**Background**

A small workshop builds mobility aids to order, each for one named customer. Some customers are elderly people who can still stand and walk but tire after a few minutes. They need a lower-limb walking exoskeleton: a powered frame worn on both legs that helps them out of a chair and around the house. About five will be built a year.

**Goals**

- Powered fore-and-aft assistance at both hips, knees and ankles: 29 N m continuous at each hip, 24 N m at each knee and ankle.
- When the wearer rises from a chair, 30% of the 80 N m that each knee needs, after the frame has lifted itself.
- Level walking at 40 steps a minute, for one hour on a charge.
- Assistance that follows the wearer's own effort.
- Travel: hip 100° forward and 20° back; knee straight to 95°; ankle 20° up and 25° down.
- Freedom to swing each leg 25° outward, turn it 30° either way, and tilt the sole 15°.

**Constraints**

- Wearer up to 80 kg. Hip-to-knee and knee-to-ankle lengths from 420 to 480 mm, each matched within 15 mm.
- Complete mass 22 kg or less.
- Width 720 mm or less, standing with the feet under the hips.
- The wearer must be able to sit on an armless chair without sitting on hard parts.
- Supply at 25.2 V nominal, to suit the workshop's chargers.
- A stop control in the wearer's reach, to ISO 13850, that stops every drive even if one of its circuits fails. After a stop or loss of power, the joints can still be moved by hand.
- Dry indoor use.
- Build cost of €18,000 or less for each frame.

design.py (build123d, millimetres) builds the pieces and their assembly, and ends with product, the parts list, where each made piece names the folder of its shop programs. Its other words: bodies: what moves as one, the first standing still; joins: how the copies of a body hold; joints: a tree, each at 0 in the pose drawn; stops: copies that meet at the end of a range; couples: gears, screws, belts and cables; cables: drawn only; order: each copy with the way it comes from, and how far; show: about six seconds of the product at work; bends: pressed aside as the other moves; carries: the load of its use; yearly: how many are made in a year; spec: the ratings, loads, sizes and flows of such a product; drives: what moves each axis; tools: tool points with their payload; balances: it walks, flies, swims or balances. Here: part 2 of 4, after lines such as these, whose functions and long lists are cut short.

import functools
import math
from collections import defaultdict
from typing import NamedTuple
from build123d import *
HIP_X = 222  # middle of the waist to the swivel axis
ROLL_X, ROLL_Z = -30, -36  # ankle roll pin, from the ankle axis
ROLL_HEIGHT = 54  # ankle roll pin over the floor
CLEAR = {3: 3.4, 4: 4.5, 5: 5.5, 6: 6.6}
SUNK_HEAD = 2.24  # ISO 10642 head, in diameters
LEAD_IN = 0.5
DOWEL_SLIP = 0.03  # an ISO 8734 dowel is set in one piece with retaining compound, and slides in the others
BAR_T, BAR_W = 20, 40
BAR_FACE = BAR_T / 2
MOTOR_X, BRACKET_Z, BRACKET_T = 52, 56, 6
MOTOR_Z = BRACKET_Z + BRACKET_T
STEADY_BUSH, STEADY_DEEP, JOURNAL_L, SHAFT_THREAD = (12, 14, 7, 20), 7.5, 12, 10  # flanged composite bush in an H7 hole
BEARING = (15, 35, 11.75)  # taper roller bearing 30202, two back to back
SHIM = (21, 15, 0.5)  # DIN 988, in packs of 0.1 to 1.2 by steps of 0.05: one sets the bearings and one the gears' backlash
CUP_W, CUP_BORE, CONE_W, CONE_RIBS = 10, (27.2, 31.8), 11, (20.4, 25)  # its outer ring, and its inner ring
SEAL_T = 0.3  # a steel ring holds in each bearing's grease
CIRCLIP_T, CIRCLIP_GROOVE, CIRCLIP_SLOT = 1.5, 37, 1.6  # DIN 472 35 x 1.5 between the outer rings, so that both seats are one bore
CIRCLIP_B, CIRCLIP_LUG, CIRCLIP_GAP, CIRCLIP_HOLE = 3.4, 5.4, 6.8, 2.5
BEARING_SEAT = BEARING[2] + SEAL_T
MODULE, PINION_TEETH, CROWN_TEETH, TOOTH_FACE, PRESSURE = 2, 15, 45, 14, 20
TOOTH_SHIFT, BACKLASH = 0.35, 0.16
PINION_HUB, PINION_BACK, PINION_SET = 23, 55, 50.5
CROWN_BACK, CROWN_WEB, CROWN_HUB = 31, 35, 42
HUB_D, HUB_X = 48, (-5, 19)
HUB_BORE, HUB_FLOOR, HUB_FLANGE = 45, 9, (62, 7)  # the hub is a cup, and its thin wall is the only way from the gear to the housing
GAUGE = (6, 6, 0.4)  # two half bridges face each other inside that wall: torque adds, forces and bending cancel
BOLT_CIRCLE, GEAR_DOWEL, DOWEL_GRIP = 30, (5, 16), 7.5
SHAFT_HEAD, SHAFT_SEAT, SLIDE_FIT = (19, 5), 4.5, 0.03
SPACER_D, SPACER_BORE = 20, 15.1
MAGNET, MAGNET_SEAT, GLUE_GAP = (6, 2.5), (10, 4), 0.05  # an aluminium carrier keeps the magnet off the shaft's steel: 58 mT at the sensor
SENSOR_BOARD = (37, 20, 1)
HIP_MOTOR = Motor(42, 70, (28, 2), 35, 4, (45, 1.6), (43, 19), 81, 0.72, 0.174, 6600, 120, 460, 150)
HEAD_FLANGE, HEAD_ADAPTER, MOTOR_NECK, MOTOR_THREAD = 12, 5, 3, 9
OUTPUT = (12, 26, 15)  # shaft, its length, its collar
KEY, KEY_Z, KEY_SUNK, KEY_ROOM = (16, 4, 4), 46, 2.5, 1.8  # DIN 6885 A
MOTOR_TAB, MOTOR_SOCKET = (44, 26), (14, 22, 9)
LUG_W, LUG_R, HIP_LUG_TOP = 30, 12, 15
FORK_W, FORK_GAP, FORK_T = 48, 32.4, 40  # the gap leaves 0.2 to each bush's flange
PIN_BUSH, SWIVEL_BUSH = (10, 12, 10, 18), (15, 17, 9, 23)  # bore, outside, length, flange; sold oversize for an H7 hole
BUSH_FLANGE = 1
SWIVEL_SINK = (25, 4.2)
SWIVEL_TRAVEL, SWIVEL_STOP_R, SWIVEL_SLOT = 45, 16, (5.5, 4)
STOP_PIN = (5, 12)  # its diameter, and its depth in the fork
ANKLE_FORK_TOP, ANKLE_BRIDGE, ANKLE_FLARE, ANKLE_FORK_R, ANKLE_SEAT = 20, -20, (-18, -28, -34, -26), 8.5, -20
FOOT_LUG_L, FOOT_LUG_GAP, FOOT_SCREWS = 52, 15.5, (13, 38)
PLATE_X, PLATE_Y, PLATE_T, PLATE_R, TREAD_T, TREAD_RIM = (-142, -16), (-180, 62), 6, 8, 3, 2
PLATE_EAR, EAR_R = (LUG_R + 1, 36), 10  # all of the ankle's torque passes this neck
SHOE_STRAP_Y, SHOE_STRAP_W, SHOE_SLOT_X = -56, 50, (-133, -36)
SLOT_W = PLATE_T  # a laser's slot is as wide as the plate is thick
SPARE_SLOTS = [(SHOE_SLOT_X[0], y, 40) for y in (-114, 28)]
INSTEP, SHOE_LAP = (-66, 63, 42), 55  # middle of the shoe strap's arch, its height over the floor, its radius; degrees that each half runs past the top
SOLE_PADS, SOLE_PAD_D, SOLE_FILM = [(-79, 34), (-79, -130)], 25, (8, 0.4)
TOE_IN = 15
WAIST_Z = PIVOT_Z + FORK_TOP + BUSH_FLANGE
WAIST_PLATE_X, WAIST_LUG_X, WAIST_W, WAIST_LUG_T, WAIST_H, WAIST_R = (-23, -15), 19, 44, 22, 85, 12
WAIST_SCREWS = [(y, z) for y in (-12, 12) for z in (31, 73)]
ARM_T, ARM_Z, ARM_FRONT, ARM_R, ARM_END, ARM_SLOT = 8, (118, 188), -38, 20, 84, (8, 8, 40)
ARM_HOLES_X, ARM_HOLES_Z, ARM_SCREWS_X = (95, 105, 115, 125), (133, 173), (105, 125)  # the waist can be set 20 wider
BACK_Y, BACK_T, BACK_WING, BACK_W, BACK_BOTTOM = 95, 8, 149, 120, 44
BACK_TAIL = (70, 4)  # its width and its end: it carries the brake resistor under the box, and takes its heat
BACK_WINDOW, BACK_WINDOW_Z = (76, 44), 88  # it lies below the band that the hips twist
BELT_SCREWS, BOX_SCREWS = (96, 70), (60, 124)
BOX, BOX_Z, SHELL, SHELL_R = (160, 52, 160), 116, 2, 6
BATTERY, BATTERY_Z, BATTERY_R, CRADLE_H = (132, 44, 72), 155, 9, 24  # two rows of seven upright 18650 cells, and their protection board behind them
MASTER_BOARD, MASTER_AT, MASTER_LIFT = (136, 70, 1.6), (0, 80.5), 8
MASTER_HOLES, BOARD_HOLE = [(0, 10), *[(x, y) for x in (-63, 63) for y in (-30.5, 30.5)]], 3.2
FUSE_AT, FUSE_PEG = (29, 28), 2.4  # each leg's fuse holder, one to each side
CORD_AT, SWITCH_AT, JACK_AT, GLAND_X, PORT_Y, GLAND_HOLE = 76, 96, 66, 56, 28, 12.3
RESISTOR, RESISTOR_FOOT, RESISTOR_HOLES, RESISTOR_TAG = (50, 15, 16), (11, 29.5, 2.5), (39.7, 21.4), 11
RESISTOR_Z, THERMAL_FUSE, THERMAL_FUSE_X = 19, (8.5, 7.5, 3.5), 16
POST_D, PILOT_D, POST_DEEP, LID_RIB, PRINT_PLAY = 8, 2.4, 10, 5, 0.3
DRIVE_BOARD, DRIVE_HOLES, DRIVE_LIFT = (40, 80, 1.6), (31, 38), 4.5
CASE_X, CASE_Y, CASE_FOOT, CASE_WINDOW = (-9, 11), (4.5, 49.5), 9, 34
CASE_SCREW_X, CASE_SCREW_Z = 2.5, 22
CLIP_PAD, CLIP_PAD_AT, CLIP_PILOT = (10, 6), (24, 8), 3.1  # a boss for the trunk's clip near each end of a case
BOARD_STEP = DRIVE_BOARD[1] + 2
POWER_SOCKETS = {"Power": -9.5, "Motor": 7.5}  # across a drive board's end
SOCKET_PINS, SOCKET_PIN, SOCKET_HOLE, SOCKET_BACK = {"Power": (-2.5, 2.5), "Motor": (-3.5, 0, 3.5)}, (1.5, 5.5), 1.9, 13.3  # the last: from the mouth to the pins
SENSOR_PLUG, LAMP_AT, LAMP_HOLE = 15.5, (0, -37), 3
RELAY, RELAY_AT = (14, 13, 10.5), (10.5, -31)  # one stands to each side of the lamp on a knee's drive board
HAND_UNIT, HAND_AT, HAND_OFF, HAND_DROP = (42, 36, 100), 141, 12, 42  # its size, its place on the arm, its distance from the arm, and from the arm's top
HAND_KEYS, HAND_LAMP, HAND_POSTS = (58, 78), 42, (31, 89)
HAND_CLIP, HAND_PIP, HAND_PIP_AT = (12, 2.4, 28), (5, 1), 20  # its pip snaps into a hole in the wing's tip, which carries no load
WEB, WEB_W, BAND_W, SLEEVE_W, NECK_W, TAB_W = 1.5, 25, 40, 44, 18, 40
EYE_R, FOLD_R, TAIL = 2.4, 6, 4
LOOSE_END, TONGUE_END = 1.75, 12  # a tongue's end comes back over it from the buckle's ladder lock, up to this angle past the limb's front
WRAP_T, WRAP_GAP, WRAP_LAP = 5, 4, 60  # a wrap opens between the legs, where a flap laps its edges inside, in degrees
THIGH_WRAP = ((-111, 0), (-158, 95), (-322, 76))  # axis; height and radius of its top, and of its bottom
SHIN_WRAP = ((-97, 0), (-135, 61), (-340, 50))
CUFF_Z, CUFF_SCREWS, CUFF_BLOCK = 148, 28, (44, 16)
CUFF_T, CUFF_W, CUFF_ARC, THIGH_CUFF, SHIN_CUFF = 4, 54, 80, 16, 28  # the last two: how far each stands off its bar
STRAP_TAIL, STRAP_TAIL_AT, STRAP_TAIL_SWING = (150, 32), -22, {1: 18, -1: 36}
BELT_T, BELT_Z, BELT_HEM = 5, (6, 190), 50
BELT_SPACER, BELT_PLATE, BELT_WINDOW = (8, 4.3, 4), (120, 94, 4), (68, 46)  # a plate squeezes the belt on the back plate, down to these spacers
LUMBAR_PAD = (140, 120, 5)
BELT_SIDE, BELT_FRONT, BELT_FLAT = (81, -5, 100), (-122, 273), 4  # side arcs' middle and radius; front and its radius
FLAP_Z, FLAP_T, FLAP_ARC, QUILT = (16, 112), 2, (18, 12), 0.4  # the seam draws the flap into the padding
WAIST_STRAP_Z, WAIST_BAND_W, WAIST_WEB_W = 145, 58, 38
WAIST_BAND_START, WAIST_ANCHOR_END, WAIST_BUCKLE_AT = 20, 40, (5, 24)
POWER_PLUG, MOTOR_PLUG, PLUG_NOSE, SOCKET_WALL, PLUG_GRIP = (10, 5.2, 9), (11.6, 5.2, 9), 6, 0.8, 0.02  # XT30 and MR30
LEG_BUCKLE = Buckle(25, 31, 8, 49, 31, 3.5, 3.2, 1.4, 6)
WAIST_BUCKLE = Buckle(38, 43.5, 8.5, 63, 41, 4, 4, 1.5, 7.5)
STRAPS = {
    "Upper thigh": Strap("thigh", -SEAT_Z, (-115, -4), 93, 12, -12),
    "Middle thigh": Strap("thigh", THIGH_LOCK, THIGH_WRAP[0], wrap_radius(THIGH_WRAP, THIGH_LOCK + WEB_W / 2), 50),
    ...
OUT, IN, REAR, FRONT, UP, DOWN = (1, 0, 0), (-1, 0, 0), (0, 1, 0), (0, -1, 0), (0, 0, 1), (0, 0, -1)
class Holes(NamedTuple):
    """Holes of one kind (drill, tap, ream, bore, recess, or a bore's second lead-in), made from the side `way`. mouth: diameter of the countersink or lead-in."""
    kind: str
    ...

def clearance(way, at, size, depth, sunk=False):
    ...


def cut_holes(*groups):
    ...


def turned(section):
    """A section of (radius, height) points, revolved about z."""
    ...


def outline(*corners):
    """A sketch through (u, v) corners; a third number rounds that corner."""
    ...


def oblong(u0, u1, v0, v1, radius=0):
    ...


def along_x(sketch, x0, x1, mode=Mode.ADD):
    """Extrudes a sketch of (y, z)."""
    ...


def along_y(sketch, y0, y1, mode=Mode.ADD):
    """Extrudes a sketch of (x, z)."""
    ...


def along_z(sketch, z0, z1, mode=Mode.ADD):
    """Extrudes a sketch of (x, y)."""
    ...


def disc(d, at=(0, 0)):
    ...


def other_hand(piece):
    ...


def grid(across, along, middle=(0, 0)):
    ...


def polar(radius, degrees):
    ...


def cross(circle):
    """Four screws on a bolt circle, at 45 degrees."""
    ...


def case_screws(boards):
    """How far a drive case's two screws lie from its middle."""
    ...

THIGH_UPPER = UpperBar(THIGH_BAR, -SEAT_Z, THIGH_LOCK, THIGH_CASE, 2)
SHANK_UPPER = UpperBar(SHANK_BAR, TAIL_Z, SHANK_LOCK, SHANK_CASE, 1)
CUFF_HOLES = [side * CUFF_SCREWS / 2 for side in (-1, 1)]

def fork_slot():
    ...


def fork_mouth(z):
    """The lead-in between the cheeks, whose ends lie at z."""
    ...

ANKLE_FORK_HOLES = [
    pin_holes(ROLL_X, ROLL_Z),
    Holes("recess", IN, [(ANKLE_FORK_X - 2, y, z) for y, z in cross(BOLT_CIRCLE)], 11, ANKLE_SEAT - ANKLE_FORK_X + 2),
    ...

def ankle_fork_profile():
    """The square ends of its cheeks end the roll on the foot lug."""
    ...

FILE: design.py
def make_ankle_fork():
    with BuildPart() as fork:
        along_y(ankle_fork_profile(), -FORK_W / 2, FORK_W / 2)
        along_z(fork_slot(), ROLL_Z - LUG_R, ANKLE_BRIDGE, Mode.SUBTRACT)
        along_x(fork_mouth(ROLL_Z - LUG_R), ROLL_X - FORK_T, ROLL_X + FORK_T, Mode.SUBTRACT)
        cut_holes(*ANKLE_FORK_HOLES)
    return fork.part


PLATE_Z = TREAD_T - ROLL_HEIGHT  # underside of the foot plate
FOOT_LUG_HOLES = [
    Holes("ream", REAR, [(0, LUG_W / 2, 0)], PIN_BUSH[1], LUG_W, True, PIN_BUSH[1] + 2 * LEAD_IN),
    Holes("tap", DOWN, [(x, y, PLATE_Z + PLATE_T) for x, y in grid(*FOOT_SCREWS)], 4, 12),
]


def foot_lug_profile():
    with BuildSketch(mode=Mode.PRIVATE) as profile:
        add(oblong(-LUG_R, LUG_R, PLATE_Z + PLATE_T, 0))
        Circle(LUG_R)
    return profile.sketch


def foot_lug_steps():
    return [oblong(-BAR_W, BAR_W, *sorted((side * LUG_W / 2, side * FOOT_LUG_L))) for side in (-1, 1)]


def make_foot_lug():
    with BuildPart() as lug:
        along_y(foot_lug_profile(), -FOOT_LUG_L / 2, FOOT_LUG_L / 2)
        for step in foot_lug_steps():
            along_z(step, -FOOT_LUG_GAP, LUG_R, Mode.SUBTRACT)
        cut_holes(*FOOT_LUG_HOLES)
    return lug.part


WAIST_BRACKET_HOLES = [
    Holes("recess", UP, [(0, 0, WAIST_LUG_T)], *SWIVEL_SINK),
    Holes("bore", DOWN, [(0, 0, 0)], SWIVEL_BUSH[1], WAIST_LUG_T - SWIVEL_SINK[1], True, SWIVEL_BUSH[1] + 2 * LEAD_IN),
    clearance(OUT, [(WAIST_PLATE_X[1], y, z) for y, z in WAIST_SCREWS], 5, WAIST_PLATE_X[1] - WAIST_PLATE_X[0]),
]


def waist_lug_outline():
    return outline((WAIST_PLATE_X[0], -WAIST_W / 2), (WAIST_LUG_X, -WAIST_W / 2, WAIST_R), (WAIST_LUG_X, WAIST_W / 2, WAIST_R), (WAIST_PLATE_X[0], WAIST_W / 2))


def waist_step():
    return oblong(-WAIST_W, WAIST_W, WAIST_LUG_T, WAIST_H + BAR_T)


def swivel_slot():
    """The fork's dowel runs in this arc and ends the swivel."""
    half = SWIVEL_TRAVEL - math.degrees((SWIVEL_SLOT[0] - STOP_PIN[0]) / 2 / SWIVEL_STOP_R)
    with BuildSketch(mode=Mode.PRIVATE) as slot:
        SlotArc(Edge.make_three_point_arc(*[polar(SWIVEL_STOP_R, 180 + k * half) for k in (-1, 0, 1)]), SWIVEL_SLOT[0])
    return slot.sketch


def make_waist_bracket():
    with BuildPart() as bracket:
        along_z(waist_lug_outline(), 0, WAIST_H)
        along_x(waist_step(), WAIST_PLATE_X[1], WAIST_LUG_X, Mode.SUBTRACT)
        along_z(swivel_slot(), 0, SWIVEL_SLOT[1] + 0.5, Mode.SUBTRACT)
        cut_holes(*WAIST_BRACKET_HOLES)
    return bracket.part


# ---------------------------------------------------------------- flat pieces

FOOT_PLATE_HOLES = [clearance(DOWN, [(x, y, 0) for x, y in grid(*FOOT_SCREWS)], 4, PLATE_T, sunk=True)]


def sole_outline(rim=0):
    (x0, x1), (y0, y1), (ear, half), r = PLATE_X, PLATE_Y, PLATE_EAR, PLATE_R + rim
    return outline((x0 - rim, y0 - rim, r), (x1 + rim, y0 - rim, r), (x1 + rim, -half - rim, EAR_R - rim), (ear + rim, -half - rim, 3), (ear + rim, half + rim, 3), (x1 + rim, half + rim, EAR_R - rim), (x1 + rim, y1 + rim, r), (x0 - rim, y1 + rim, r))


def foot_plate_blank():
    with BuildSketch(mode=Mode.PRIVATE) as blank:
        add(sole_outline())
        for x, y, long in [*[(x, SHOE_STRAP_Y, SHOE_STRAP_W + 1) for x in SHOE_SLOT_X], *SPARE_SLOTS]:
            with Locations((x, y)):
                SlotCenterToCenter(long, SLOT_W, rotation=90, mode=Mode.SUBTRACT)
    return blank.sketch


@functools.cache
def make_foot_plate_left():
    with BuildPart() as plate:
        along_z(foot_plate_blank(), 0, PLATE_T)
        cut_holes(*FOOT_PLATE_HOLES)
    return plate.part


def make_foot_plate_right():
    return other_hand(make_foot_plate_left())


def make_tread():
    middle, half = SOLE_PADS[0][0], SHOE_STRAP_W / 2 + 1
    with BuildPart() as tread:
        along_z(sole_outline(TREAD_RIM), -TREAD_T / 2, TREAD_T / 2)
        for x0, x1 in ((SHOE_SLOT_X[0] - 3, middle - 6), (middle + 6, SHOE_SLOT_X[1] + 3)):  # room for the shoe strap's ends
            along_z(oblong(x0, x1, SHOE_STRAP_Y - half, SHOE_STRAP_Y + half, 1), -TREAD_T / 2, TREAD_T / 2, Mode.SUBTRACT)
    return tread.part


ARM_SCREWS = [(side * x, z) for side in (1, -1) for x in ARM_SCREWS_X for z in ARM_HOLES_Z]
RESISTOR_SCREWS = [(side * RESISTOR_HOLES[0] / 2, side * RESISTOR_HOLES[1] / 2) for side in (-1, 1)]
BACK_PLATE_HOLES = [
    Holes("tap", UP, [(x, RESISTOR_Z - y, BACK_T) for x, y in RESISTOR_SCREWS], 3, BACK_T, True),
    clearance(UP, [(side * HAND_AT, ARM_Z[1] - HAND_PIP_AT, BACK_T) for side in (-1, 1)], 5, BACK_T),
    Holes("tap", UP, [(x, z, BACK_T) for x, z in grid(*BELT_SCREWS, (0, BOX_Z)) + grid(*BOX_SCREWS, (0, BOX_Z))], 4, BACK_T, True),
    clearance(UP, [(x, z, BACK_T) for x, z in ARM_SCREWS], 5, BACK_T),
]


def back_plate_blank():
    (low, top), half, (w, h), (tail, end) = ARM_Z, BACK_W / 2, BACK_WINDOW, BACK_TAIL
    side = (tail / 2, end, 4), (tail / 2, BACK_BOTTOM, 8), (half, BACK_BOTTOM, 8), (half, low, 12), (BACK_WING, low, 6), (BACK_WING, top, 4)
    with BuildSketch(mode=Mode.PRIVATE) as blank:
        add(outline(*side, *[(-x, z, r) for x, z, r in side[::-1]]))
        with Locations((0, BACK_WINDOW_Z)):
            RectangleRounded(w, h, 12, mode=Mode.SUBTRACT)
    return blank.sketch


def make_back_plate():
    with BuildPart() as plate:
        along_z(back_plate_blank(), 0, BACK_T)
        cut_holes(*BACK_PLATE_HOLES)
    return plate.part


BELT_PLATE_HOLES = [clearance(UP, [(x, y, BELT_PLATE[2]) for x, y in grid(*BELT_SCREWS)], 4, BELT_PLATE[2], sunk=True)]


def belt_plate_blank():
    with BuildSketch(mode=Mode.PRIVATE) as blank:
        RectangleRounded(*BELT_PLATE[:2], 12)
        RectangleRounded(*BELT_WINDOW, 12, mode=Mode.SUBTRACT)
    return blank.sketch


def make_belt_plate():
    with BuildPart() as plate:
        along_z(belt_plate_blank(), 0, BELT_PLATE[2])
        cut_holes(*BELT_PLATE_HOLES)
    return plate.part


def flat_pad(size, corner):
    with BuildPart() as pad:
        with BuildSketch():
            RectangleRounded(*size[:2], corner)
        extrude(amount=size[2])
    return pad.part


def make_lumbar_pad():
    return flat_pad(LUMBAR_PAD, 20)


def make_strap_tail():
    with BuildPart() as tail:
        along_z(oblong(0, STRAP_TAIL[0], -STRAP_TAIL[1] / 2, STRAP_TAIL[1] / 2, 1), 0, WEB)
    return tail.part


def circuit_board(size, holes=(), corner=2, pegs=(), pins=()):
    long, wide, thick = size
    with BuildPart() as board:
        with BuildSketch():
            RectangleRounded(long, wide, corner)
            for d, places in ((BOARD_HOLE, holes), (FUSE_PEG, pegs), (SOCKET_HOLE, pins)):
                for at in places:
                    add(disc(d, at), mode=Mode.SUBTRACT)
        extrude(amount=thick)
    return board.part


def make_sensor_board():
    return circuit_board(SENSOR_BOARD, corner=2.5)


def make_drive_board():
    pins = [(across + pin, DRIVE_BOARD[1] / 2 - SOCKET_BACK) for rail, across in POWER_SOCKETS.items() for pin in SOCKET_PINS[rail]]
    return circuit_board(DRIVE_BOARD, grid(*DRIVE_HOLES), pins=pins)


def make_master_board():
    return circuit_board(MASTER_BOARD, MASTER_HOLES, pegs=[(side * FUSE_AT[0], FUSE_AT[1]) for side in (-1, 1)])


# ---------------------------------------------------------------- strips: webbing, belt, cuffs and waist arms

class Run(NamedTuple):
    """A straight of a strip's middle line, and the bend that follows it (to the left if positive)."""
    start: Vector
    heading: float
    length: float
    turn: float = 0
    radius: float = 0

    @property
    def end(self):
        return self.start + polar(self.length, self.heading)

    @property
    def arc(self):
        return abs(math.radians(self.turn)) * self.radius


def route(*stations):
    """The way of a strip from a point, round each (centre, radius) in turn, to a point. A negative radius turns right."""
    stations = [(Vector(stations[0]), 0), *[(Vector(centre), r) for centre, r in stations[1:-1]], (Vector(stations[-1]), 0)]
    runs = []
    for (a, ra), (b, rb) in zip(stations, stations[1:]):
        span = b - a
        heading = math.degrees(math.atan2(span.Y, span.X) - math.asin((rb - ra) / span.length))
        if runs:
            turn = (heading - runs[-1].heading) % 360
            runs[-1] = runs[-1]._replace(turn=turn if ra > 0 else turn - 360, radius=abs(ra))
        runs.append(Run(a + polar(ra, heading - 90), heading, math.sqrt(span.length ** 2 - (rb - ra) ** 2)))
    return runs


def off(centre, radius, angle, way):
    """A strip's end: a short way on along the tangent from that place on a circle, anticlockwise if way is 1."""
    return Vector(centre) + polar(radius, angle) + polar(TAIL, angle + 90 * way)


def eye(centre, heading, side, bar=4, inside=EYE_R):
    """Stations of a strap's end that turns round a bar, to the left if side is 1, and is sewn back on itself."""
    r, fold = inside + WEB / 2, 1.5 * WEB
    back, left = polar(1, heading + 180), polar(side, heading + 90)
    return (centre, side * r), (centre + back * bar + left * (r - fold), side * fold), centre + back * (bar + 8) + left * (1.75 - r)


class Strip(NamedTuple):
    """widths: of each straight, one number or (at its start, at its end); a bend is as wide as its narrower neighbour.
    windows: (straight, distance along it, height, diameter or (length, height))."""
    runs: list
    thick: float
    widths: list
    windows: list = ()

    def width(self, k):
        w = self.widths[min(k, len(self.widths) - 1)]
        return w if isinstance(w, tuple) else (w, w)

    def bend_width(self, k):
        return min(self.width(k)[1], self.width(k + 1)[0])


def window_sketch(along, height, size):
    return oblong(along - size[0] / 2, along + size[0] / 2, height - size[1] / 2, height + size[1] / 2, 1) if isinstance(size, tuple) else disc(size, (along, height))


def strip(shape):
    """The strip stands on edge: its way lies in the xy plane, its width along z."""
    with BuildPart() as piece:
        for k, run in enumerate(shape.runs):
            first, last = shape.width(k)
            with BuildSketch(Plane(run.start, polar(1, run.heading), polar(1, run.heading - 90))):
                Polygon((0, -first / 2), (run.length, -last / 2), (run.length, last / 2), (0, first / 2), align=None)
                for _, *window in (w for w in shape.windows if w[0] == k):
                    add(window_sketch(*window), mode=Mode.SUBTRACT)
            extrude(amount=shape.thick / 2, both=True)
            if run.turn:
                way = math.copysign(1, run.turn)
                with BuildSketch(Plane(run.end, UP, polar(1, run.heading))):
                    Rectangle(shape.bend_width(k), shape.thick)
                revolve(axis=Axis(run.end + polar(run.radius * way, run.heading + 90), (0, 0, way)), revolution_arc=abs(run.turn))
    return piece.part


def sleeve_strip():
    """A U round the link bar, necked where it lies in the groove."""
    r = 1.5 * WEB
    x, y = BAR_FACE - 2 * WEB, BAR_W / 2 - WEB
    return Strip(route((-BAR_FACE, -y - r), ((x, -y), r), ((x, y), r), (-BAR_FACE, y + r)), WEB, [SLEEVE_W, NECK_W, SLEEVE_W])


def make_strap_sleeve():
    return strip(sleeve_strip())


def eye_span(buckle):
    """From the buckle's middle joint to the centres of the eyes in its socket and in its plug."""
    sunk = EYE_R + WEB - buckle.slot + 0.05
    return buckle.bar - buckle.socket - sunk, buckle.long - buckle.socket - buckle.bar + sunk


class Harness(NamedTuple):
    tab: Strip
    tongue: Strip
    band: Strip
    buckle: Location


@functools.cache
def leg_strap(name):
    """From the sleeve's front a tab leads to the buckle; a tongue, which is pulled tight in the buckle, runs on from there to the band, which goes round the limb to the sleeve's rear."""
    strap, r_eye = STRAPS[name], EYE_R + WEB / 2
    centre, r_band = Vector(strap.centre), strap.radius + WEB / 2
    r_tongue, y, x = r_band + WEB, BAR_W / 2 + 1.5 * WEB, BAR_FACE / 2
    fold = (Vector(-BAR_FACE + 2, -y - FOLD_R), FOLD_R)
    line = route((x, -y), fold, (centre, -r_tongue), off(centre, r_tongue, 180, -1))[1]
    along, outward = polar(1, line.heading), polar(1, line.heading + 90)
    socket, plug = eye_span(LEG_BUCKLE)
    middle = line.start + along * (15 - socket) + outward * r_eye
    tab = route((x, -y), fold, *eye(middle + along * socket, line.heading, 1))
    free = 15 - socket + plug + 15
    knee = [] if line.length > free else [(line.start + along * max(free, line.length + 12) - outward * 10, 10)]
    taut = [(centre, r_tongue), *knee]
    loose = [(at, -r - LOOSE_END) for at, r in taut[::-1]]
    tongue = route(off(centre, r_tongue, 270 - strap.lap, -1), *taut, (middle + along * plug, -r_eye), *loose, off(centre, r_tongue + LOOSE_END, 270 - min(strap.lap, TONGUE_END), -1))
    band = route((x, y), ((-BAR_FACE + 2, y + FOLD_R), -FOLD_R), (centre, r_band), off(centre, r_band, 270 - strap.lap + math.degrees(12 / r_band), 1))
    buckle = Location(Plane(middle - outward * (LEG_BUCKLE.h / 2), along, outward))
    return Harness(Strip(tab, WEB, [TAB_W, (TAB_W, WEB_W), WEB_W]), Strip(tongue, WEB, [WEB_W]), Strip(band, WEB, [strap.width]), buckle)


def make_upper_thigh_tab():
    return strip(leg_strap("Upper thigh").tab)


def make_upper_thigh_tongue():
    return strip(leg_strap("Upper thigh").tongue)


def make_upper_thigh_band():
    return strip(leg_strap("Upper thigh").band)


def make_middle_thigh_tab():
    return strip(leg_strap("Middle thigh").tab)


def make_middle_thigh_tongue():
    return strip(leg_strap("Middle thigh").tongue)


def make_middle_thigh_band():
    return strip(leg_strap("Middle thigh").band)


def make_lower_thigh_tab():
    return strip(leg_strap("Lower thigh").tab)


def make_lower_thigh_tongue():
    return strip(leg_strap("Lower thigh").tongue)


def make_lower_thigh_band():
    return strip(leg_strap("Lower thigh").band)


def make_upper_shin_tab():
    return strip(leg_strap("Upper shin").tab)


def make_upper_shin_tongue():
    return strip(leg_strap("Upper shin").tongue)


def make_upper_shin_band():
    return strip(leg_strap("Upper shin").band)


def make_middle_shin_tab():
    return strip(leg_strap("Middle shin").tab)


def make_middle_shin_tongue():
    return strip(leg_strap("Middle shin").tongue)


def make_middle_shin_band():
    return strip(leg_strap("Middle shin").band)


def make_lower_shin_tab():
    return strip(leg_strap("Lower shin").tab)


def make_lower_shin_tongue():
    return strip(leg_strap("Lower shin").tongue)


def make_lower_shin_band():
    return strip(leg_strap("Lower shin").band)


def wrap_section(wrap, under, thick):
    """A cone of cloth, `under` below the wrap's surface, with square-cut edges."""
    _, (top, wide), (bottom, narrow) = wrap
    inward = Vector(bottom - top, wide - narrow).normalized()
    return [(r + inward.X * deep, z + inward.Y * deep) for r, z, deep in ((narrow, bottom, under), (wide, top, under), (wide, top, under + thick), (narrow, bottom, under + thick))]


PADDING, WRAP_FLAP = (0, WRAP_T, 360 - WRAP_GAP), (WRAP_T, WEB, WRAP_LAP)  # depth, thickness and arc of a wrap's two layers


def limb_wrap(wrap, under, thick, arc):
    """Its middle lies toward -x."""
    with BuildPart() as piece:
        with BuildSketch(Plane.XZ.rotated((0, 0, 180 - arc / 2))):
            Polygon(*wrap_section(wrap, under, thick), align=None)
        revolve(axis=Axis.Z, revolution_arc=arc)
    return piece.part


def make_thigh_wrap():
    return limb_wrap(THIGH_WRAP, *PADDING)


def make_shin_wrap():
    return limb_wrap(SHIN_WRAP, *PADDING)


def make_thigh_wrap_flap():
    return limb_wrap(THIGH_WRAP, *WRAP_FLAP)


def make_shin_wrap_flap():
    return limb_wrap(SHIN_WRAP, *WRAP_FLAP)


CUFF_SINKS = [clearance(IN, [(-CUFF_T, 0, z) for z in CUFF_HOLES], 4, CUFF_T, sunk=True)]


def cuff_strip(wrap, reach):
    """Cups the outer side of the limb; its flat middle is screwed on a block, `reach` inward of the bar."""
    half = CUFF_BLOCK[1] / 2
    r = -reach - BAR_FACE - CUFF_T / 2 - wrap[0][0] - half
    x = -CUFF_T / 2 - r
    return Strip(route(off((x, -half), r, -CUFF_ARC, -1), ((x, -half), r), ((x, half), r), off((x, half), r, CUFF_ARC, 1)), CUFF_T, [CUFF_W])


def limb_cuff(wrap, reach):
    with BuildPart() as cuff:
        add(strip(cuff_strip(wrap, reach)))
        cut_holes(*CUFF_SINKS)
    return cuff.part


def make_thigh_cuff():
    return limb_cuff(THIGH_WRAP, THIGH_CUFF)


def make_shin_cuff():
    return limb_cuff(SHIN_WRAP, SHIN_CUFF)


def cuff_block_outline():
    long, wide = CUFF_BLOCK
    return oblong(-long / 2, long / 2, -wide / 2, wide / 2, 2)


def cuff_block_holes(high):
    return [clearance(UP, [(x, 0, high) for x in CUFF_HOLES], 4, high)]


def cuff_block(high):
    with BuildPart() as block:
        along_z(cuff_block_outline(), 0, high)
        cut_holes(*cuff_block_holes(high))
    return block.part


def make_thigh_cuff_block():
    return cuff_block(THIGH_CUFF)


def make_shin_cuff_block():
    return cuff_block(SHIN_CUFF)


def shoe_strip(side):
    """One half of the shoe strap: from under the plate, through the outer slot (side 1) or the inner, and over the instep. The inner half lies on top."""
    r, (x, high, arch), middle = 2.9, INSTEP, SOLE_PADS[0][0]
    under, centre, radius = PLATE_Z - WEB / 2, (x, high - ROLL_HEIGHT), arch + WEB * (side < 0)
    edge = SHOE_SLOT_X[side > 0] - side * (SLOT_W / 2 + 0.5)
    return Strip(route((middle + 7 * side, under), ((edge, under + r), side * r), (centre, side * radius), off(centre, radius, 90 + side * SHOE_LAP, side)), WEB, [SHOE_STRAP_W])


def make_shoe_strap():
    return strip(shoe_strip(1))


def make_shoe_strap_flap():
    return strip(shoe_strip(-1))


WAIST_FRAME = Pos(HIP_X, 0, 0) * Rot(0, 0, -TOE_IN)
ARM_MIDDLE = sum(ARM_Z) / 2
ARM_X = WAIST_PLATE_X[0] - ARM_T / 2


def on_bracket(x, y):
    return (WAIST_FRAME * Pos(x, y)).position


def arm_strip(hand=1):
    """From the waist bracket round to the back plate; the right arm is the left one bent the other way."""
    y, normal = BACK_Y + BACK_T + ARM_T / 2, polar(1, -TOE_IN)
    start = on_bracket(ARM_X, ARM_FRONT)
    x = (normal.dot(start) - ARM_R - normal.Y * (y - ARM_R)) / normal.X
    runs = route((start.X, hand * start.Y), ((x, hand * (y - ARM_R)), hand * ARM_R), (ARM_END, hand * y))
    bar, slot, tall = ARM_SLOT
    return Strip(runs, ARM_T, [ARM_Z[1] - ARM_Z[0]], [(0, bar + slot / 2, WAIST_STRAP_Z - ARM_MIDDLE, (slot, tall))])


ARM_HOLES = [  # drilled after bending, and only where screws clamp the arm
    clearance(tuple(polar(1, -TOE_IN)), [tuple(on_bracket(WAIST_PLATE_X[0], y) + (0, 0, WAIST_Z + z - ARM_MIDDLE)) for y, z in WAIST_SCREWS], 5, ARM_T),
    clearance(REAR, [(x, BACK_Y + BACK_T + ARM_T, z - ARM_MIDDLE) for x in ARM_HOLES_X for z in ARM_HOLES_Z], 5, ARM_T),
]


@functools.cache
def make_waist_arm_left():
    with BuildPart() as arm:
        add(strip(arm_strip()))
        cut_holes(*ARM_HOLES)
    return arm.part


def make_waist_arm_right():
    return other_hand(make_waist_arm_left())


def belt_side(side, over):
    """Station of the belt's side arc, `over` outside its surface."""
    return Vector(side * BELT_SIDE[0], BELT_SIDE[1]), BELT_SIDE[2] + over


def belt_front(side, over):
    return Vector(side * BELT_FLAT, sum(BELT_FRONT)), BELT_FRONT[1] + over


def belt_strip():
    over, y = -BELT_T / 2, BELT_FRONT[0] + BELT_T / 2
    runs = route((0.3, y), belt_front(1, over), belt_side(1, over), belt_side(-1, over), belt_front(-1, over), (-0.3, y))
    windows = [(2, BELT_SIDE[0] - x, z - sum(BELT_Z) / 2, BELT_SPACER[0]) for x, z in grid(*BELT_SCREWS, (0, BOX_Z))]
    return Strip(runs, BELT_T, [BELT_Z[1] - BELT_Z[0]], windows)


def belt_hem(angle):
    """How much is cut from the belt's lower edge over the hips, `angle` round from the side."""
    return (BELT_HEM - BELT_Z[0]) * (1 - (angle / 65) ** 2)


def make_waist_belt():
    bottom = (BELT_Z[0] - BELT_Z[1]) / 2
    with BuildPart() as belt:
        add(strip(belt_strip()))
        for side in (1, -1):
            centre, radius = belt_side(side, -BELT_T / 2)
            for angle in range(-68, 69, 17):
                way = polar(1, angle + 90 - 90 * side)
                with BuildSketch(Plane(centre + way * radius, way, way.cross(Vector(UP)))):
                    add(oblong(-BELT_T, BELT_T, bottom - 10, bottom + belt_hem(angle)))
            loft(mode=Mode.SUBTRACT)
    return belt.part


def flap_strip():
    (left, r), (right, _) = belt_front(-1, FLAP_T / 2 - QUILT), belt_front(1, 0)
    return Strip(route(off(left, r, 270 - FLAP_ARC[0], -1), (left, r), (right, r), off(right, r, 270 + FLAP_ARC[1], 1)), FLAP_T, [FLAP_Z[1] - FLAP_Z[0]])


def make_belt_flap():
    return strip(flap_strip())


@functools.cache
def waist_strap():
    """A black anchor from the right arm, the grey band to the buckle, and a black tongue on to the left arm."""
    over, r_eye = WEB / 2, EYE_R + WEB / 2
    centre, radius = belt_front(1, over)
    angle, reach = WAIST_BUCKLE_AT
    along, outward = polar(1, angle), polar(1, angle - 90)
    socket, plug = eye_span(WAIST_BUCKLE)
    middle = centre + outward * (radius + r_eye) + along * (reach - socket)
    band = route(off(*belt_side(-1, over), 180 + WAIST_BAND_START, -1), belt_side(-1, over), belt_front(-1, over), belt_front(1, over), *eye(middle + along * socket, angle, -1, 5))
    bar = on_bracket(ARM_X, ARM_FRONT + ARM_SLOT[0])
    knee = (middle + along * (plug + 17) - outward * (r_eye + 10), 10)
    taut = (middle + along * plug, -r_eye), knee, belt_side(1, over), *eye(bar, 90 - TOE_IN, -1, ARM_SLOT[0] + 2, ARM_T / 2)
    run = route(middle, *taut)[2]
    tongue = route(run.end + polar(LOOSE_END, run.heading - 90), (knee[0], -knee[1] - LOOSE_END), *taut)
    side, outer = belt_side(-1, over + WEB)
    anchor = route(off(side, outer, 180 + WAIST_ANCHOR_END, 1), (side, -outer), *eye(Vector(-bar.X, bar.Y), 90 + TOE_IN, 1, ARM_SLOT[0] + 2, ARM_T / 2))
    buckle = Location(Plane(middle - outward * (WAIST_BUCKLE.h / 2), along, outward))
    return Harness(Strip(anchor, WEB, [WAIST_WEB_W]), Strip(tongue, WEB, [WAIST_WEB_W]), Strip(band, WEB, [WAIST_BAND_W] * 3 + [(WAIST_BAND_W, WAIST_WEB_W), WAIST_WEB_W]), buckle)


def make_waist_anchor():
    return strip(waist_strap().tab)


def make_waist_tongue():
    return strip(waist_strap().tongue)


def make_waist_band():
    return strip(waist_strap().band)


# ---------------------------------------------------------------- printed cases

BOARD_Y = sum(CASE_Y) / 2
BOARD_X = CASE_X[0] + SHELL + DRIVE_LIFT  # underside of a drive board
BOARD_TOP = BOARD_X + DRIVE_BOARD[2]
PLUG_X = BOARD_TOP + POWER_PLUG[1] / 2


def board_places(boards):
    return [(k - (boards - 1) / 2) * BOARD_STEP for k in range(boards)]


def case_posts(boards):
    return [post for z in board_places(boards) for post in grid(*DRIVE_HOLES, (BOARD_Y, z))]


def case_outline(boards, inset=0):
    half = boards * BOARD_STEP / 2 + SHELL - inset
    return oblong(CASE_Y[0] + inset, CASE_Y[1] - inset, -half, half, 4 - inset)


def case_end(boards):
    return boards * BOARD_STEP / 2 + SHELL


def clip_pads(boards):
    return [(CLIP_PAD_AT[0], end * (case_end(boards) - CLIP_PAD_AT[1])) for end in (1, -1)]

def drive_case(boards):
    """A tray behind the link bar, on two feet that bridge the straps. Plugs and leads pass a window at each end."""
    (x0, x1), half = CASE_X, case_end(boards)
    with BuildPart() as case:
        along_x(case_outline(boards), x0, x1)
        along_x(case_outline(boards, SHELL), x0 + SHELL, x1, Mode.SUBTRACT)
        for post in case_posts(boards):
            along_x(disc(POST_D - 1, post), x0, BOARD_X)
            along_x(disc(PILOT_D, post), x0, BOARD_X, Mode.SUBTRACT)
        for pad in clip_pads(boards):
            along_x(disc(CLIP_PAD[0], pad), x0 - CLIP_PAD[1], x0)
            along_x(disc(CLIP_PILOT, pad), x0 - CLIP_PAD[1], x0 + SHELL, Mode.SUBTRACT)
        for z in case_screws(boards):
            along_y(oblong(x0, BAR_FACE - 1, z - CASE_FOOT / 2 - 1, z + CASE_FOOT / 2 + 1, 1), 0, CASE_Y[0] + SHELL)
            along_y(disc(CLEAR[4], (CASE_SCREW_X, z)), 0, CASE_Y[0], Mode.SUBTRACT)
            along_y(disc(8, (CASE_SCREW_X, z)), CASE_Y[0] - 0.5, CASE_Y[1], Mode.SUBTRACT)  # the screw goes in through the rear wall
        along_z(oblong(BOARD_TOP - 0.5, x1 + SHELL, BOARD_Y - CASE_WINDOW / 2, BOARD_Y + CASE_WINDOW / 2, 1), -half, half, Mode.SUBTRACT)
    return case.part


def case_lid(boards):
    """Its hollow posts clamp the boards on the tray's bosses."""
    x = CASE_X[1]
    with BuildPart() as lid:
        along_x(case_outline(boards), x, x + SHELL)
        chamfer(lid.faces().sort_by(Axis.X)[-1].edges(), 0.8)
        for post in case_posts(boards):
            along_x(disc(POST_D, post), BOARD_TOP, x)
            along_x(disc(POST_D - 2, post), BOARD_TOP + SHELL, x + SHELL, Mode.SUBTRACT)
            along_x(disc(3.2, post), BOARD_TOP, x, Mode.SUBTRACT)
        for end in (1, -1):  # over each status lamp, whichever way up the lid lies
            along_x(disc(LAMP_HOLE, (BOARD_Y, end * (board_places(boards)[-1] + LAMP_AT[1]))), x, x + SHELL, Mode.SUBTRACT)
    return lid.part


def make_thigh_case():
    return drive_case(THIGH_UPPER.boards)


def make_shank_case():
    return drive_case(SHANK_UPPER.boards)


def make_thigh_case_lid():
    return case_lid(THIGH_UPPER.boards)


def make_shank_case_lid():
    return case_lid(SHANK_UPPER.boards)


BOX_POSTS = grid(BOX[0] - 12, BOX[2] - 12, (0, BOX_Z))
MASTER_POSTS = [(MASTER_AT[0] - x, MASTER_AT[1] + y) for x, y in MASTER_HOLES]


def box_outline(inset=0):
    return oblong(inset - BOX[0] / 2, BOX[0] / 2 - inset, BOX_Z - BOX[2] / 2 + inset, BOX_Z + BOX[2] / 2 - inset, SHELL_R - inset)


def battery_outline(more=0):
    return oblong(-BATTERY[0] / 2 - more, BATTERY[0] / 2 + more, BATTERY_Z - BATTERY[2] / 2 - more, BATTERY_Z + BATTERY[2] / 2 + more, 1)


BATTERY_Y = BOX[1] - BATTERY[1] - 2  # a foam pad lies between it and the lid


def make_controller_box():
    half, deep, bottom = BOX[0] / 2, BOX[1], BOX_Z - BOX[2] / 2
    with BuildPart() as box:
        along_y(box_outline(), 0, deep)
        along_y(box_outline(SHELL), SHELL, deep, Mode.SUBTRACT)
        along_y(battery_outline(0.4 + SHELL), SHELL, BATTERY_Y + CRADLE_H)  # the battery's cradle
        along_y(battery_outline(0.4), BATTERY_Y, deep, Mode.SUBTRACT)
        along_y(battery_outline(-4), SHELL, BATTERY_Y, Mode.SUBTRACT)
        for post in BOX_POSTS:
            along_y(disc(POST_D + 1, post), SHELL, deep)
            along_y(disc(PILOT_D, post), deep - POST_DEEP, deep, Mode.SUBTRACT)
        for post in MASTER_POSTS:
            along_y(disc(POST_D - 1, post), SHELL, SHELL + MASTER_LIFT)
            along_y(disc(PILOT_D, post), 1, SHELL + MASTER_LIFT, Mode.SUBTRACT)
        for screw in grid(*BOX_SCREWS, (0, BOX_Z)) + grid(*BELT_SCREWS, (0, BOX_Z)):  # its own screws, and room for the tips of the belt's
            along_y(disc(CLEAR[4], screw), 0, SHELL, Mode.SUBTRACT)
        along_x(disc(GLAND_HOLE, (PORT_Y, CORD_AT)), half - SHELL, half, Mode.SUBTRACT)  # M12 gland of the hand unit's cord
        along_x(oblong(PORT_Y - 6.5, PORT_Y + 6.5, SWITCH_AT - 9.7, SWITCH_AT + 9.7), -half, SHELL - half, Mode.SUBTRACT)  # 21 x 15 rocker switch
        along_x(disc(8.2, (PORT_Y, JACK_AT)), -half, SHELL - half, Mode.SUBTRACT)  # charging socket
        for x in (-GLAND_X, 0, GLAND_X):  # M12 glands of the trunks and of the brake resistor's cord
            along_z(disc(GLAND_HOLE, (x, PORT_Y)), bottom, bottom + SHELL, Mode.SUBTRACT)
    return box.part


def lid_ribs():
    """A rim that enters the box, and a rib between the battery and the board."""
    inset = SHELL + PRINT_PLAY
    with BuildSketch(mode=Mode.PRIVATE) as ribs:
        add(box_outline(inset))
        add(box_outline(inset + SHELL), mode=Mode.SUBTRACT)
        with Locations((0, BOX_Z)):
            Rectangle(BOX[0] - 2 * inset, SHELL)
        with Locations(*BOX_POSTS):
            Rectangle(2 * POST_D, 2 * POST_D, mode=Mode.SUBTRACT)
    return ribs.sketch


def make_controller_lid():
    with BuildPart() as lid:
        along_y(box_outline(), BOX[1], BOX[1] + SHELL)
        chamfer(lid.faces().sort_by(Axis.Y)[-1].edges(), 0.8)
        along_y(lid_ribs(), BOX[1] - LID_RIB, BOX[1])
        for post in BOX_POSTS:
            along_y(disc(3.2, post), BOX[1], BOX[1] + SHELL, Mode.SUBTRACT)
        for k in range(-4, 5):  # vents over the board
            along_y(oblong(10 * k - 1.5, 10 * k + 1.5, MASTER_AT[1] - 25, MASTER_AT[1] + 25, 1), BOX[1], BOX[1] + SHELL, Mode.SUBTRACT)
    return lid.part


BATTERY_PAD = (110, 50, 3)


def make_battery_pad():
    return flat_pad(BATTERY_PAD, 5)


HAND_SCREWS = grid(*HAND_POSTS, (0, -HAND_UNIT[2] / 2))
HAND_MIDDLE = HAND_UNIT[1] / 2


def hand_outline(inset=0):
    wide, _, long = HAND_UNIT
    return oblong(inset - wide / 2, wide / 2 - inset, inset - long, -inset, 4 - inset)


def make_hand_case():
    """The stop button stands on its top, at z = 0; a clip rises from its back, at y = 0, and hooks over the waist arm and the back plate."""
    (_, deep, long), (wide, thick, leg), (pip, high) = HAND_UNIT, HAND_CLIP, HAND_PIP
    jaw, top = -HAND_OFF - ARM_T - BACK_T - 0.2, HAND_DROP
    with BuildPart() as case:
        along_y(hand_outline(), 0, deep)
        along_y(hand_outline(SHELL), SHELL, deep, Mode.SUBTRACT)
        for post in HAND_SCREWS:
            along_y(disc(POST_D, post), SHELL, deep)
            along_y(disc(PILOT_D, post), deep - POST_DEEP, deep, Mode.SUBTRACT)
        clip = outline((0, -leg), (0, 0), (-HAND_OFF / 2, top + 3, 2), (jaw - thick, top + 3, 2), (jaw - thick, top - leg), (jaw - 1, top - leg), (jaw, top - leg + 2), (jaw, top), (-HAND_OFF, top), (-HAND_OFF, -leg + HAND_OFF))
        along_x(clip, -wide / 2, wide / 2)
        add(Plane((0, jaw, top - HAND_PIP_AT), z_dir=REAR) * turned(((0, 0), (pip / 2, 0), (pip / 2 - high, high), (0, high))))
        along_z(disc(16.2, (0, HAND_MIDDLE)), -SHELL, 0, Mode.SUBTRACT)  # 16 mm stop button
        along_z(disc(GLAND_HOLE, (0, HAND_MIDDLE)), -long, SHELL - long, Mode.SUBTRACT)
    return case.part


def make_hand_case_lid():
    y = HAND_UNIT[1]
    with BuildPart() as lid:
        along_y(hand_outline(), y, y + SHELL)
        chamfer(lid.faces().sort_by(Axis.Y)[-1].edges(), 0.8)
        for d, at in [(8.2, (0, -HAND_LAMP)), *[(12.2, (0, -z)) for z in HAND_KEYS], *[(3.2, post) for post in HAND_SCREWS]]:  # 8 mm lamp, 12 mm keys
            along_y(disc(d, at), y, y + SHELL, Mode.SUBTRACT)
    return lid.part


# ---------------------------------------------------------------- bought parts

def make_screw(standard, d, long):
    """The face that bears on the work lies at z = 0; a countersunk head's top lies there."""
    r, tip = d / 2, 0.1 * d
    key = {3: 2, 4: 2.5, 5: 3, 6: 4}.get(d, 2)
    if standard == "ISO10642":
        head, top = [(r, r - SUNK_HEAD * r), (SUNK_HEAD * r, 0)], 0
    elif standard == "ISO4762":
        across, top, key = {3: 5.5, 4: 7, 5: 8.5, 6: 10}[d] / 2, d, {3: 2.5, 4: 3, 5: 4, 6: 5}[d]
        head = [(r, 0), (across, 0), (across, top - tip), (across - tip, top)]
    else:
        across, top = {2.9: (2.75, 2.4), 3.9: (3.75, 2.8), 4: (3.8, 2.2), 5: (4.75, 2.75), 6: (5.25, 3.3)}[d]
        head = [(r, 0), (across, 0), (across, 0.15 * top)]
    with BuildPart() as screw:
        with BuildSketch(Plane.XZ):
            with BuildLine():
                Polyline((0, top), (0, -long), (r - tip, -long), (r, tip - long), *head)
                if head[-1][1] < top:
                    RadiusArc(head[-1], (0.65 * key, top), -1.2 * across)
                    Line((0.65 * key, top), (0, top))
                else:
                    Line(head[-1], (0, top))
            make_face()
        revolve(axis=Axis.Z)
        with BuildSketch(Plane.XY.offset(top)):
            RegularPolygon(key / 2, 6, major_radius=False)
        extrude(amount=-0.45 * d, mode=Mode.SUBTRACT)
    return screw.part


def make_set_screw():
    with BuildPart() as screw:
        add(turned(((0, 0), (0, -4), (1.5, -4), (2, -3.5), (2, 0))))
        with BuildSketch():
            RegularPolygon(1, 6, major_radius=False)
        extrude(amount=-2, mode=Mode.SUBTRACT)
    return screw.part


def make_nut(d, flats, high, collar=0):
    with BuildPart() as nut:
        with BuildSketch():
            RegularPolygon(flats / 2, 6, major_radius=False)
        extrude(amount=high)
        if collar:
            add(turned(((0, high), (0.47 * flats, high), (0.4 * flats, collar), (0, collar))))
        Cylinder(d / 2, 4 * high, mode=Mode.SUBTRACT)
    return nut.part


def make_washer(outside, bore, thick):
    return turned(((bore / 2, 0), (outside / 2, 0), (outside / 2, thick), (bore / 2, thick)))


def make_dowel(d, long):
    r, edge = d / 2, 0.1 * d
    return turned(((0, 0), (r - edge, 0), (r, edge), (r, long - edge), (r - edge, long), (0, long)))


def make_magnet():
    return make_dowel(*MAGNET)


def make_key():
    with BuildPart() as key:
        with BuildSketch():
            SlotOverall(*KEY[:2])
        extrude(amount=KEY[2])
    return key.part


def make_bearing_inner():
    """The inner ring, with its rollers and cage as one cone; z = 0 is the outer ring's back."""
    (bore, _, wide), (small, large) = BEARING, CONE_RIBS
    race = lambda z: (CUP_BORE[0] + (CUP_BORE[1] - CUP_BORE[0]) * z / CUP_W) / 2 - 0.05
    front, low, high = wide - CONE_W, wide - CONE_W + 1, CUP_W - 1
    return turned(((bore / 2, front), (small / 2, front), (small / 2, low), (race(low), low), (race(high), high), (large / 2, high), (large / 2, wide), (bore / 2, wide)))


def make_bearing_outer():
    r, edge = BEARING[1] / 2, 0.6
    return turned(((CUP_BORE[0] / 2, 0), (r - edge, 0), (r, edge), (r, CUP_W), (CUP_BORE[1] / 2, CUP_W)))


def make_circlip():
    """Drawn in its groove; it thins toward its lugs."""
    outer = CIRCLIP_GROOVE / 2
    reach, across = outer - CIRCLIP_LUG + CIRCLIP_HOLE, CIRCLIP_GAP / 2 + CIRCLIP_HOLE
    turn = math.asin(across / reach)
    with BuildPart() as ring:
        with BuildSketch() as flat:
            Circle(outer + CIRCLIP_B)
            with Locations((0, -0.2 * CIRCLIP_B)):
                Circle(outer - 0.8 * CIRCLIP_B, mode=Mode.SUBTRACT)
            with Locations(Rot(0, 0, math.degrees(turn)) * Pos(-CIRCLIP_GAP / 4, -outer)):
                Rectangle(2 * CIRCLIP_HOLE + CIRCLIP_GAP / 2, 2 * CIRCLIP_LUG)
            mirror(about=Plane.YZ)
            Circle(outer, mode=Mode.INTERSECT)
            Rectangle(CIRCLIP_GAP, 2 * outer, align=(Align.CENTER, Align.MAX), mode=Mode.SUBTRACT)
            fillet(flat.vertices(), 0.2 * CIRCLIP_B)
            with Locations(*[(side * across, -reach * math.cos(turn)) for side in (-1, 1)]):
                Circle(CIRCLIP_HOLE / 2, mode=Mode.SUBTRACT)
        extrude(amount=CIRCLIP_T)
    return ring.part


def make_bearing_seal():
    """Clamped with the inner ring; its rim runs on the outer ring's face."""
    bore, rim, wide = SPACER_BORE / 2, BEARING[1] / 2 - 0.5, BEARING[2]
    return turned(((bore, wide), (rim - SEAL_T, wide), (rim - SEAL_T, CUP_W), (rim, CUP_W), (rim, BEARING_SEAT), (bore, BEARING_SEAT)))


def make_bush(size):
    bore, outside, long, flange = size
    end = BUSH_FLANGE - long
    return turned(((bore / 2, end), (outside / 2 - 0.4, end), (outside / 2, end + 0.8), (outside / 2, 0), (flange / 2, 0), (flange / 2, BUSH_FLANGE), (bore / 2, BUSH_FLANGE)))


def bevel_gear(teeth, mate, shift, body):
    """Straight bevel teeth, with the cones' apex at the origin and a tooth on +x. body: the blank's section from the teeth's heel round to their toe."""
    cone, pitch_r = math.atan2(teeth, mate), MODULE * teeth / 2
    slant, virtual = pitch_r / math.sin(cone), pitch_r / math.cos(cone)
    toe, alpha = 1 - TOOTH_FACE / slant, math.radians(PRESSURE)
    tip, root, base = MODULE * (1 + shift), MODULE * (shift - 1.2), virtual * math.cos(alpha)
    on_back = lambda height: (pitch_r + height * math.cos(cone), slant * math.cos(cone) - height * math.sin(cone))
    involute = lambda angle: math.tan(angle) - angle

    def flank(height):
        """A point of the gap's flank, on the back cone."""
        gap = (MODULE * (math.pi / 2 - 2 * shift * math.tan(alpha)) + BACKLASH / 2) / 2 / virtual
        angle = gap - involute(alpha) + involute(math.acos(min(base / (virtual + height), 1)))
        return (virtual + height) * math.sin(angle), (virtual + height) * math.cos(angle) - virtual

    low = max(root, base - virtual)
    face = [flank(height) for height in (low, (low + tip) / 2, tip + 0.8)]
    with BuildPart(mode=Mode.PRIVATE) as gap:
        for share in (toe - 0.05, 1.05):
            radius, height = on_back(0)
            with BuildSketch(Plane((share * radius, 0, share * height), FRONT, (math.sin(cone), 0, math.cos(cone)))):
                right, left = [[(share * side * u, share * v) for u, v in face] for side in (1, -1)]
                floor = [(share * side * flank(root)[0], share * root) for side in (-1, 1)] if low > root else []
                with BuildLine():
                    ThreePointArc(*right)
                    Line(right[-1], left[-1])
                    ThreePointArc(*left)
                    Polyline(left[0], *floor, right[0])
                make_face()
        loft(ruled=True)
    rim = [on_back(root - 1.2), on_back(tip)]
    with BuildPart() as gear:
        add(turned((*[(toe * r, toe * z) for r, z in rim], *rim[::-1], *body(rim[0], (toe * rim[0][0], toe * rim[0][1])))))
        add([Rot(0, 0, 360 * (k + 0.5) / teeth) * gap.part for k in range(teeth)], mode=Mode.SUBTRACT)
    return gear.part


def make_pinion(rise=0):
    bore, back = OUTPUT[0] / 2, PINION_BACK + rise
    body = lambda heel, toe: ((PINION_HUB / 2, heel[1] + 0.5), (PINION_HUB / 2, back), (bore, back), (bore, toe[1]))
    with BuildPart() as pinion:
        add(bevel_gear(PINION_TEETH, CROWN_TEETH, TOOTH_SHIFT, body))
        along_z(oblong(0, bore + KEY_ROOM, -KEY[1] / 2, KEY[1] / 2), 0, back, Mode.SUBTRACT)
        along_x(disc(4, (0, PINION_SET + rise)), 0, PINION_HUB, Mode.SUBTRACT)
    return pinion.part


CROWN_HOLES = [(x, y, MOTOR_X - HUB_X[1]) for x, y in cross(BOLT_CIRCLE)]
CROWN_L = CROWN_WEB - HUB_X[1]


def make_crown_gear():
    back, web, end, bore = MOTOR_X - CROWN_BACK, MOTOR_X - CROWN_WEB, MOTOR_X - HUB_X[1], BEARING[0] / 2
    body = lambda heel, toe: ((heel[0] - 6, back), (CROWN_HUB / 2, back), (CROWN_HUB / 2, end), (bore, end), (bore, web), (toe[0], web))
    with BuildPart() as gear:
        add(bevel_gear(CROWN_TEETH, PINION_TEETH, -TOOTH_SHIFT, body))
        cut_holes(Holes("tap", UP, CROWN_HOLES, 6, CROWN_L, True), Holes("ream", UP, [(BOLT_CIRCLE / 2, 0, end)], GEAR_DOWEL[0] + DOWEL_SLIP, CROWN_L, True))
    return gear.part


def make_gearhead(motor):
    """The bright output flange and motor adapter; the face lies on z = 0 and the motor toward +z."""
    r, (pilot, high), collar, top = motor.d / 2, motor.pilot, OUTPUT[2] / 2 + 0.05, motor.long
    with BuildPart() as head:
        add(turned(((collar, -high), (pilot / 2 - 0.02, -high), (pilot / 2 - 0.02, 0), (r - 1, 0), (r - 1, HEAD_FLANGE), (r - 2, HEAD_FLANGE), (r - 2, top - HEAD_ADAPTER), (r, top - HEAD_ADAPTER), (r, top), (4.5, top), (4.5, top - HEAD_ADAPTER), (r - 6, top - HEAD_ADAPTER), (r - 6, HEAD_FLANGE), (collar, HEAD_FLANGE))))
        for at in cross(motor.circle):
            along_z(disc(motor.screw, at), 0, MOTOR_THREAD, Mode.SUBTRACT)
    return head.part


def make_ring_gear(motor):
    r, top = motor.d / 2, motor.long - HEAD_ADAPTER
    return turned(((r - 2, HEAD_FLANGE), (r, HEAD_FLANGE), (r, top), (r - 2, top)))


def make_output_shaft(motor):
    """The keyed shaft with its M4 centre thread, and the planet carriers behind it."""
    (d, long, collar), r, shoulder, top = OUTPUT, motor.d / 2 - 7, PINION_BACK - MOTOR_Z, motor.long - HEAD_ADAPTER - 8
    with BuildPart() as shaft:
        add(turned(((0, -long), (d / 2 - LEAD_IN, -long), (d / 2, LEAD_IN - long), (d / 2, shoulder), (collar / 2, shoulder), (collar / 2, HEAD_FLANGE + 0.1), (r, HEAD_FLANGE + 0.1), (r, top), (0, top))))
        with Locations(Plane((d / 2 - KEY_SUNK, 0, KEY_Z - MOTOR_Z), UP, OUT)):
            add(make_key(), mode=Mode.SUBTRACT)
        along_z(disc(4), -long, SHAFT_THREAD - long, Mode.SUBTRACT)
    return shaft.part


def rotor_base(motor):
    return motor.long + MOTOR_NECK + motor.ring[1] + 0.5


def make_stator(motor):
    """The flange, the ring or board that carries the Hall sensors, and the wound core inside the rotor."""
    (ring, thick), (bell, tall), z = motor.ring, motor.rotor, motor.long
    with BuildPart() as stator:
        along_z(disc(motor.d - 4), z, z + MOTOR_NECK)
        along_z(disc(ring), z + MOTOR_NECK, z + MOTOR_NECK + thick)
        along_z(disc(bell - 8), z + MOTOR_NECK, rotor_base(motor) + tall - 2.2)
        if motor is HIP_MOTOR:
            along_z(oblong(0, MOTOR_TAB[0], -MOTOR_TAB[1] / 2, MOTOR_TAB[1] / 2, 1), z + MOTOR_NECK, z + MOTOR_NECK + thick)
        along_z(disc(8.1), z, rotor_base(motor) + tall, Mode.SUBTRACT)
    return stator.part


def make_motor_socket():
    long, wide, high = MOTOR_SOCKET
    z = rotor_base(HIP_MOTOR) - 0.5
    with BuildPart() as socket:
        along_z(oblong(MOTOR_TAB[0] - long, MOTOR_TAB[0], -wide / 2, wide / 2), z, z + high)
        for side in (-1, 1):
            along_z(oblong(MOTOR_TAB[0] - long + 2, MOTOR_TAB[0] - 2, *sorted((side * 4, side * wide))), z + 1.5, z + high - 1.5, Mode.SUBTRACT)
    return socket.part


def make_rotor(motor):
    """The bright outer bell, with its shaft and the head's sun wheel."""
    (bell, tall), z, sun = motor.rotor, rotor_base(motor), motor.long - HEAD_ADAPTER - 7.5
    r, top = bell / 2, z + tall
    return turned(((0, sun), (4, sun), (4, top - 2), (r - 3.5, top - 2), (r - 3.5, z), (r, z), (r, top - 1), (r - 1, top), (0, top)))


def buckle_pocket(buckle):
    return buckle.socket - 1.6 * buckle.bar - buckle.slot


def make_buckle_socket(buckle):
    deep, w, h, ring, long = buckle_pocket(buckle), buckle.w, buckle.h, buckle.ring, buckle.socket
    with BuildPart() as socket:
        with BuildSketch():
            with Locations((-long / 2, 0)):
                RectangleRounded(long, w, 0.1 * w)
            with Locations(*[(-ring - 0.45 * (deep - ring), side * w * 0.62) for side in (-1, 1)]):  # bays for the fingers
                Ellipse(0.42 * (deep - ring), 0.27 * w, mode=Mode.SUBTRACT)
        extrude(amount=h)
        along_y(outline((0, 0), (0, h), (-0.7 * deep, h), (-long, 0.72 * h), (-long, 0.28 * h), (-0.7 * deep, 0)), -w, w, Mode.INTERSECT)
        along_z(oblong(-deep, 0, -0.42 * w, 0.42 * w), buckle.wall, h - buckle.wall, Mode.SUBTRACT)
        along_z(oblong(-ring - 0.86 * (deep - ring), -ring, -w, w), buckle.wall, h - buckle.wall, Mode.SUBTRACT)
        along_z(oblong(buckle.bar - long, buckle.bar + buckle.slot - long, -buckle.strap / 2 - 0.5, buckle.strap / 2 + 0.5), 0, h, Mode.SUBTRACT)
    return socket.part


def make_buckle_plug(buckle):
    tip, base, w, h, ring = buckle_pocket(buckle) - 1, buckle.long - buckle.socket, buckle.w, buckle.h, buckle.ring
    arm, thick, waist = 0.42 * w - 0.2, 0.09 * w, -0.5 * (ring + tip)
    with BuildPart() as plug:
        along_y(outline((0.1, 0), (base / 5, 0), (base, 0.3 * h), (base, 0.7 * h), (base / 5, h), (0.1, h)), -w / 2, w / 2)
        fillet(plug.edges().group_by(Axis.X)[-1].filter_by(Axis.Z), 0.1 * w)
        for side in (-1, 1):  # prongs, each with a shoulder behind the socket's mouth
            prong = [(1, arm - thick), (1, arm), (-ring - 0.2, arm), (-ring - 0.2, w / 2), (waist, 0.47 * w), (-tip, 0.24 * w), (-tip, 0.17 * w), (waist, arm - thick)]
            along_z(outline(*[(x, side * y) for x, y in prong][::side]), buckle.wall + 0.2, h - buckle.wall - 0.2)
        along_z(oblong(1 - 0.84 * tip, 1, -0.06 * w, 0.06 * w), buckle.wall + 0.2, h - buckle.wall - 0.2)
        for x in (base - buckle.bar, base - 2 * buckle.bar - buckle.slot):
            along_z(oblong(x - buckle.slot, x, -buckle.strap / 2 - 0.5, buckle.strap / 2 + 0.5), 0, h, Mode.SUBTRACT)
    return plug.part


def make_torque_gauge():
    """It lies curved in the hub's bore, about +x."""
    (long, wide, thick), r = GAUGE, HUB_BORE / 2
    with BuildPart() as gauge:
        with BuildSketch():
            Circle(r)
            Circle(r - thick, mode=Mode.SUBTRACT)
            add(oblong(0, HUB_D, -wide / 2, wide / 2), mode=Mode.INTERSECT)
        extrude(amount=long / 2, both=True)
    return gauge.part


def make_shim_ring():
    return make_washer(SHIM[0], SHIM[1] + 2 * SLIDE_FIT, SHIM[2])


def make_brake_resistor():
    """A ribbed housing on z = 0, with a foot at two opposite corners and a tag at each end."""
    (long, wide, high), (foot, span, thick) = RESISTOR, RESISTOR_FOOT
    with BuildPart() as resistor:
        along_x(oblong(-wide / 2, wide / 2, 0, high), -long / 2, long / 2)
        for side, screw in zip((-1, 1), RESISTOR_SCREWS):
            along_z(oblong(*sorted((side * (long / 2 - foot), side * long / 2)), *sorted((0, side * span / 2))), 0, thick)
            along_z(disc(3.2, screw), 0, thick, Mode.SUBTRACT)
            for z in (6, 9, 12):
                along_x(oblong(side * wide / 2 - 1, side * wide / 2 + 1, z, z + 1.5), -long / 2, long / 2, Mode.SUBTRACT)
        along_x(disc(2, (0, high / 2)), -long / 2 - RESISTOR_TAG, long / 2 + RESISTOR_TAG)
    return resistor.part


def make_thermal_fuse():
    return flat_pad(THERMAL_FUSE, 0.5)


def make_knee_relay():
    return flat_pad(RELAY, 0.5)


def make_sole_sensor():
    (x, heel), (_, ball), (wide, thick) = *SOLE_PADS, SOLE_FILM
    with BuildPart() as film:
        with BuildSketch():
            with Locations(*SOLE_PADS):
                Circle(SOLE_PAD_D / 2)
            add(oblong(x - wide / 2, x + wide / 2, ball, heel))
            add(oblong(x, PLATE_X[1] + 10, heel, heel + wide))
        extrude(amount=thick / 2, both=True)
    return film.part


def make_battery():
    with BuildPart() as pack:
        along_z(oblong(-BATTERY[0] / 2, BATTERY[0] / 2, BATTERY_Y, BATTERY_Y + BATTERY[1], BATTERY_R), BATTERY_Z - BATTERY[2] / 2, BATTERY_Z + BATTERY[2] / 2)
    return pack.part


CLIP_REACH, CLIP_LEGS, TRUNK_D = 11, 2.4, 7
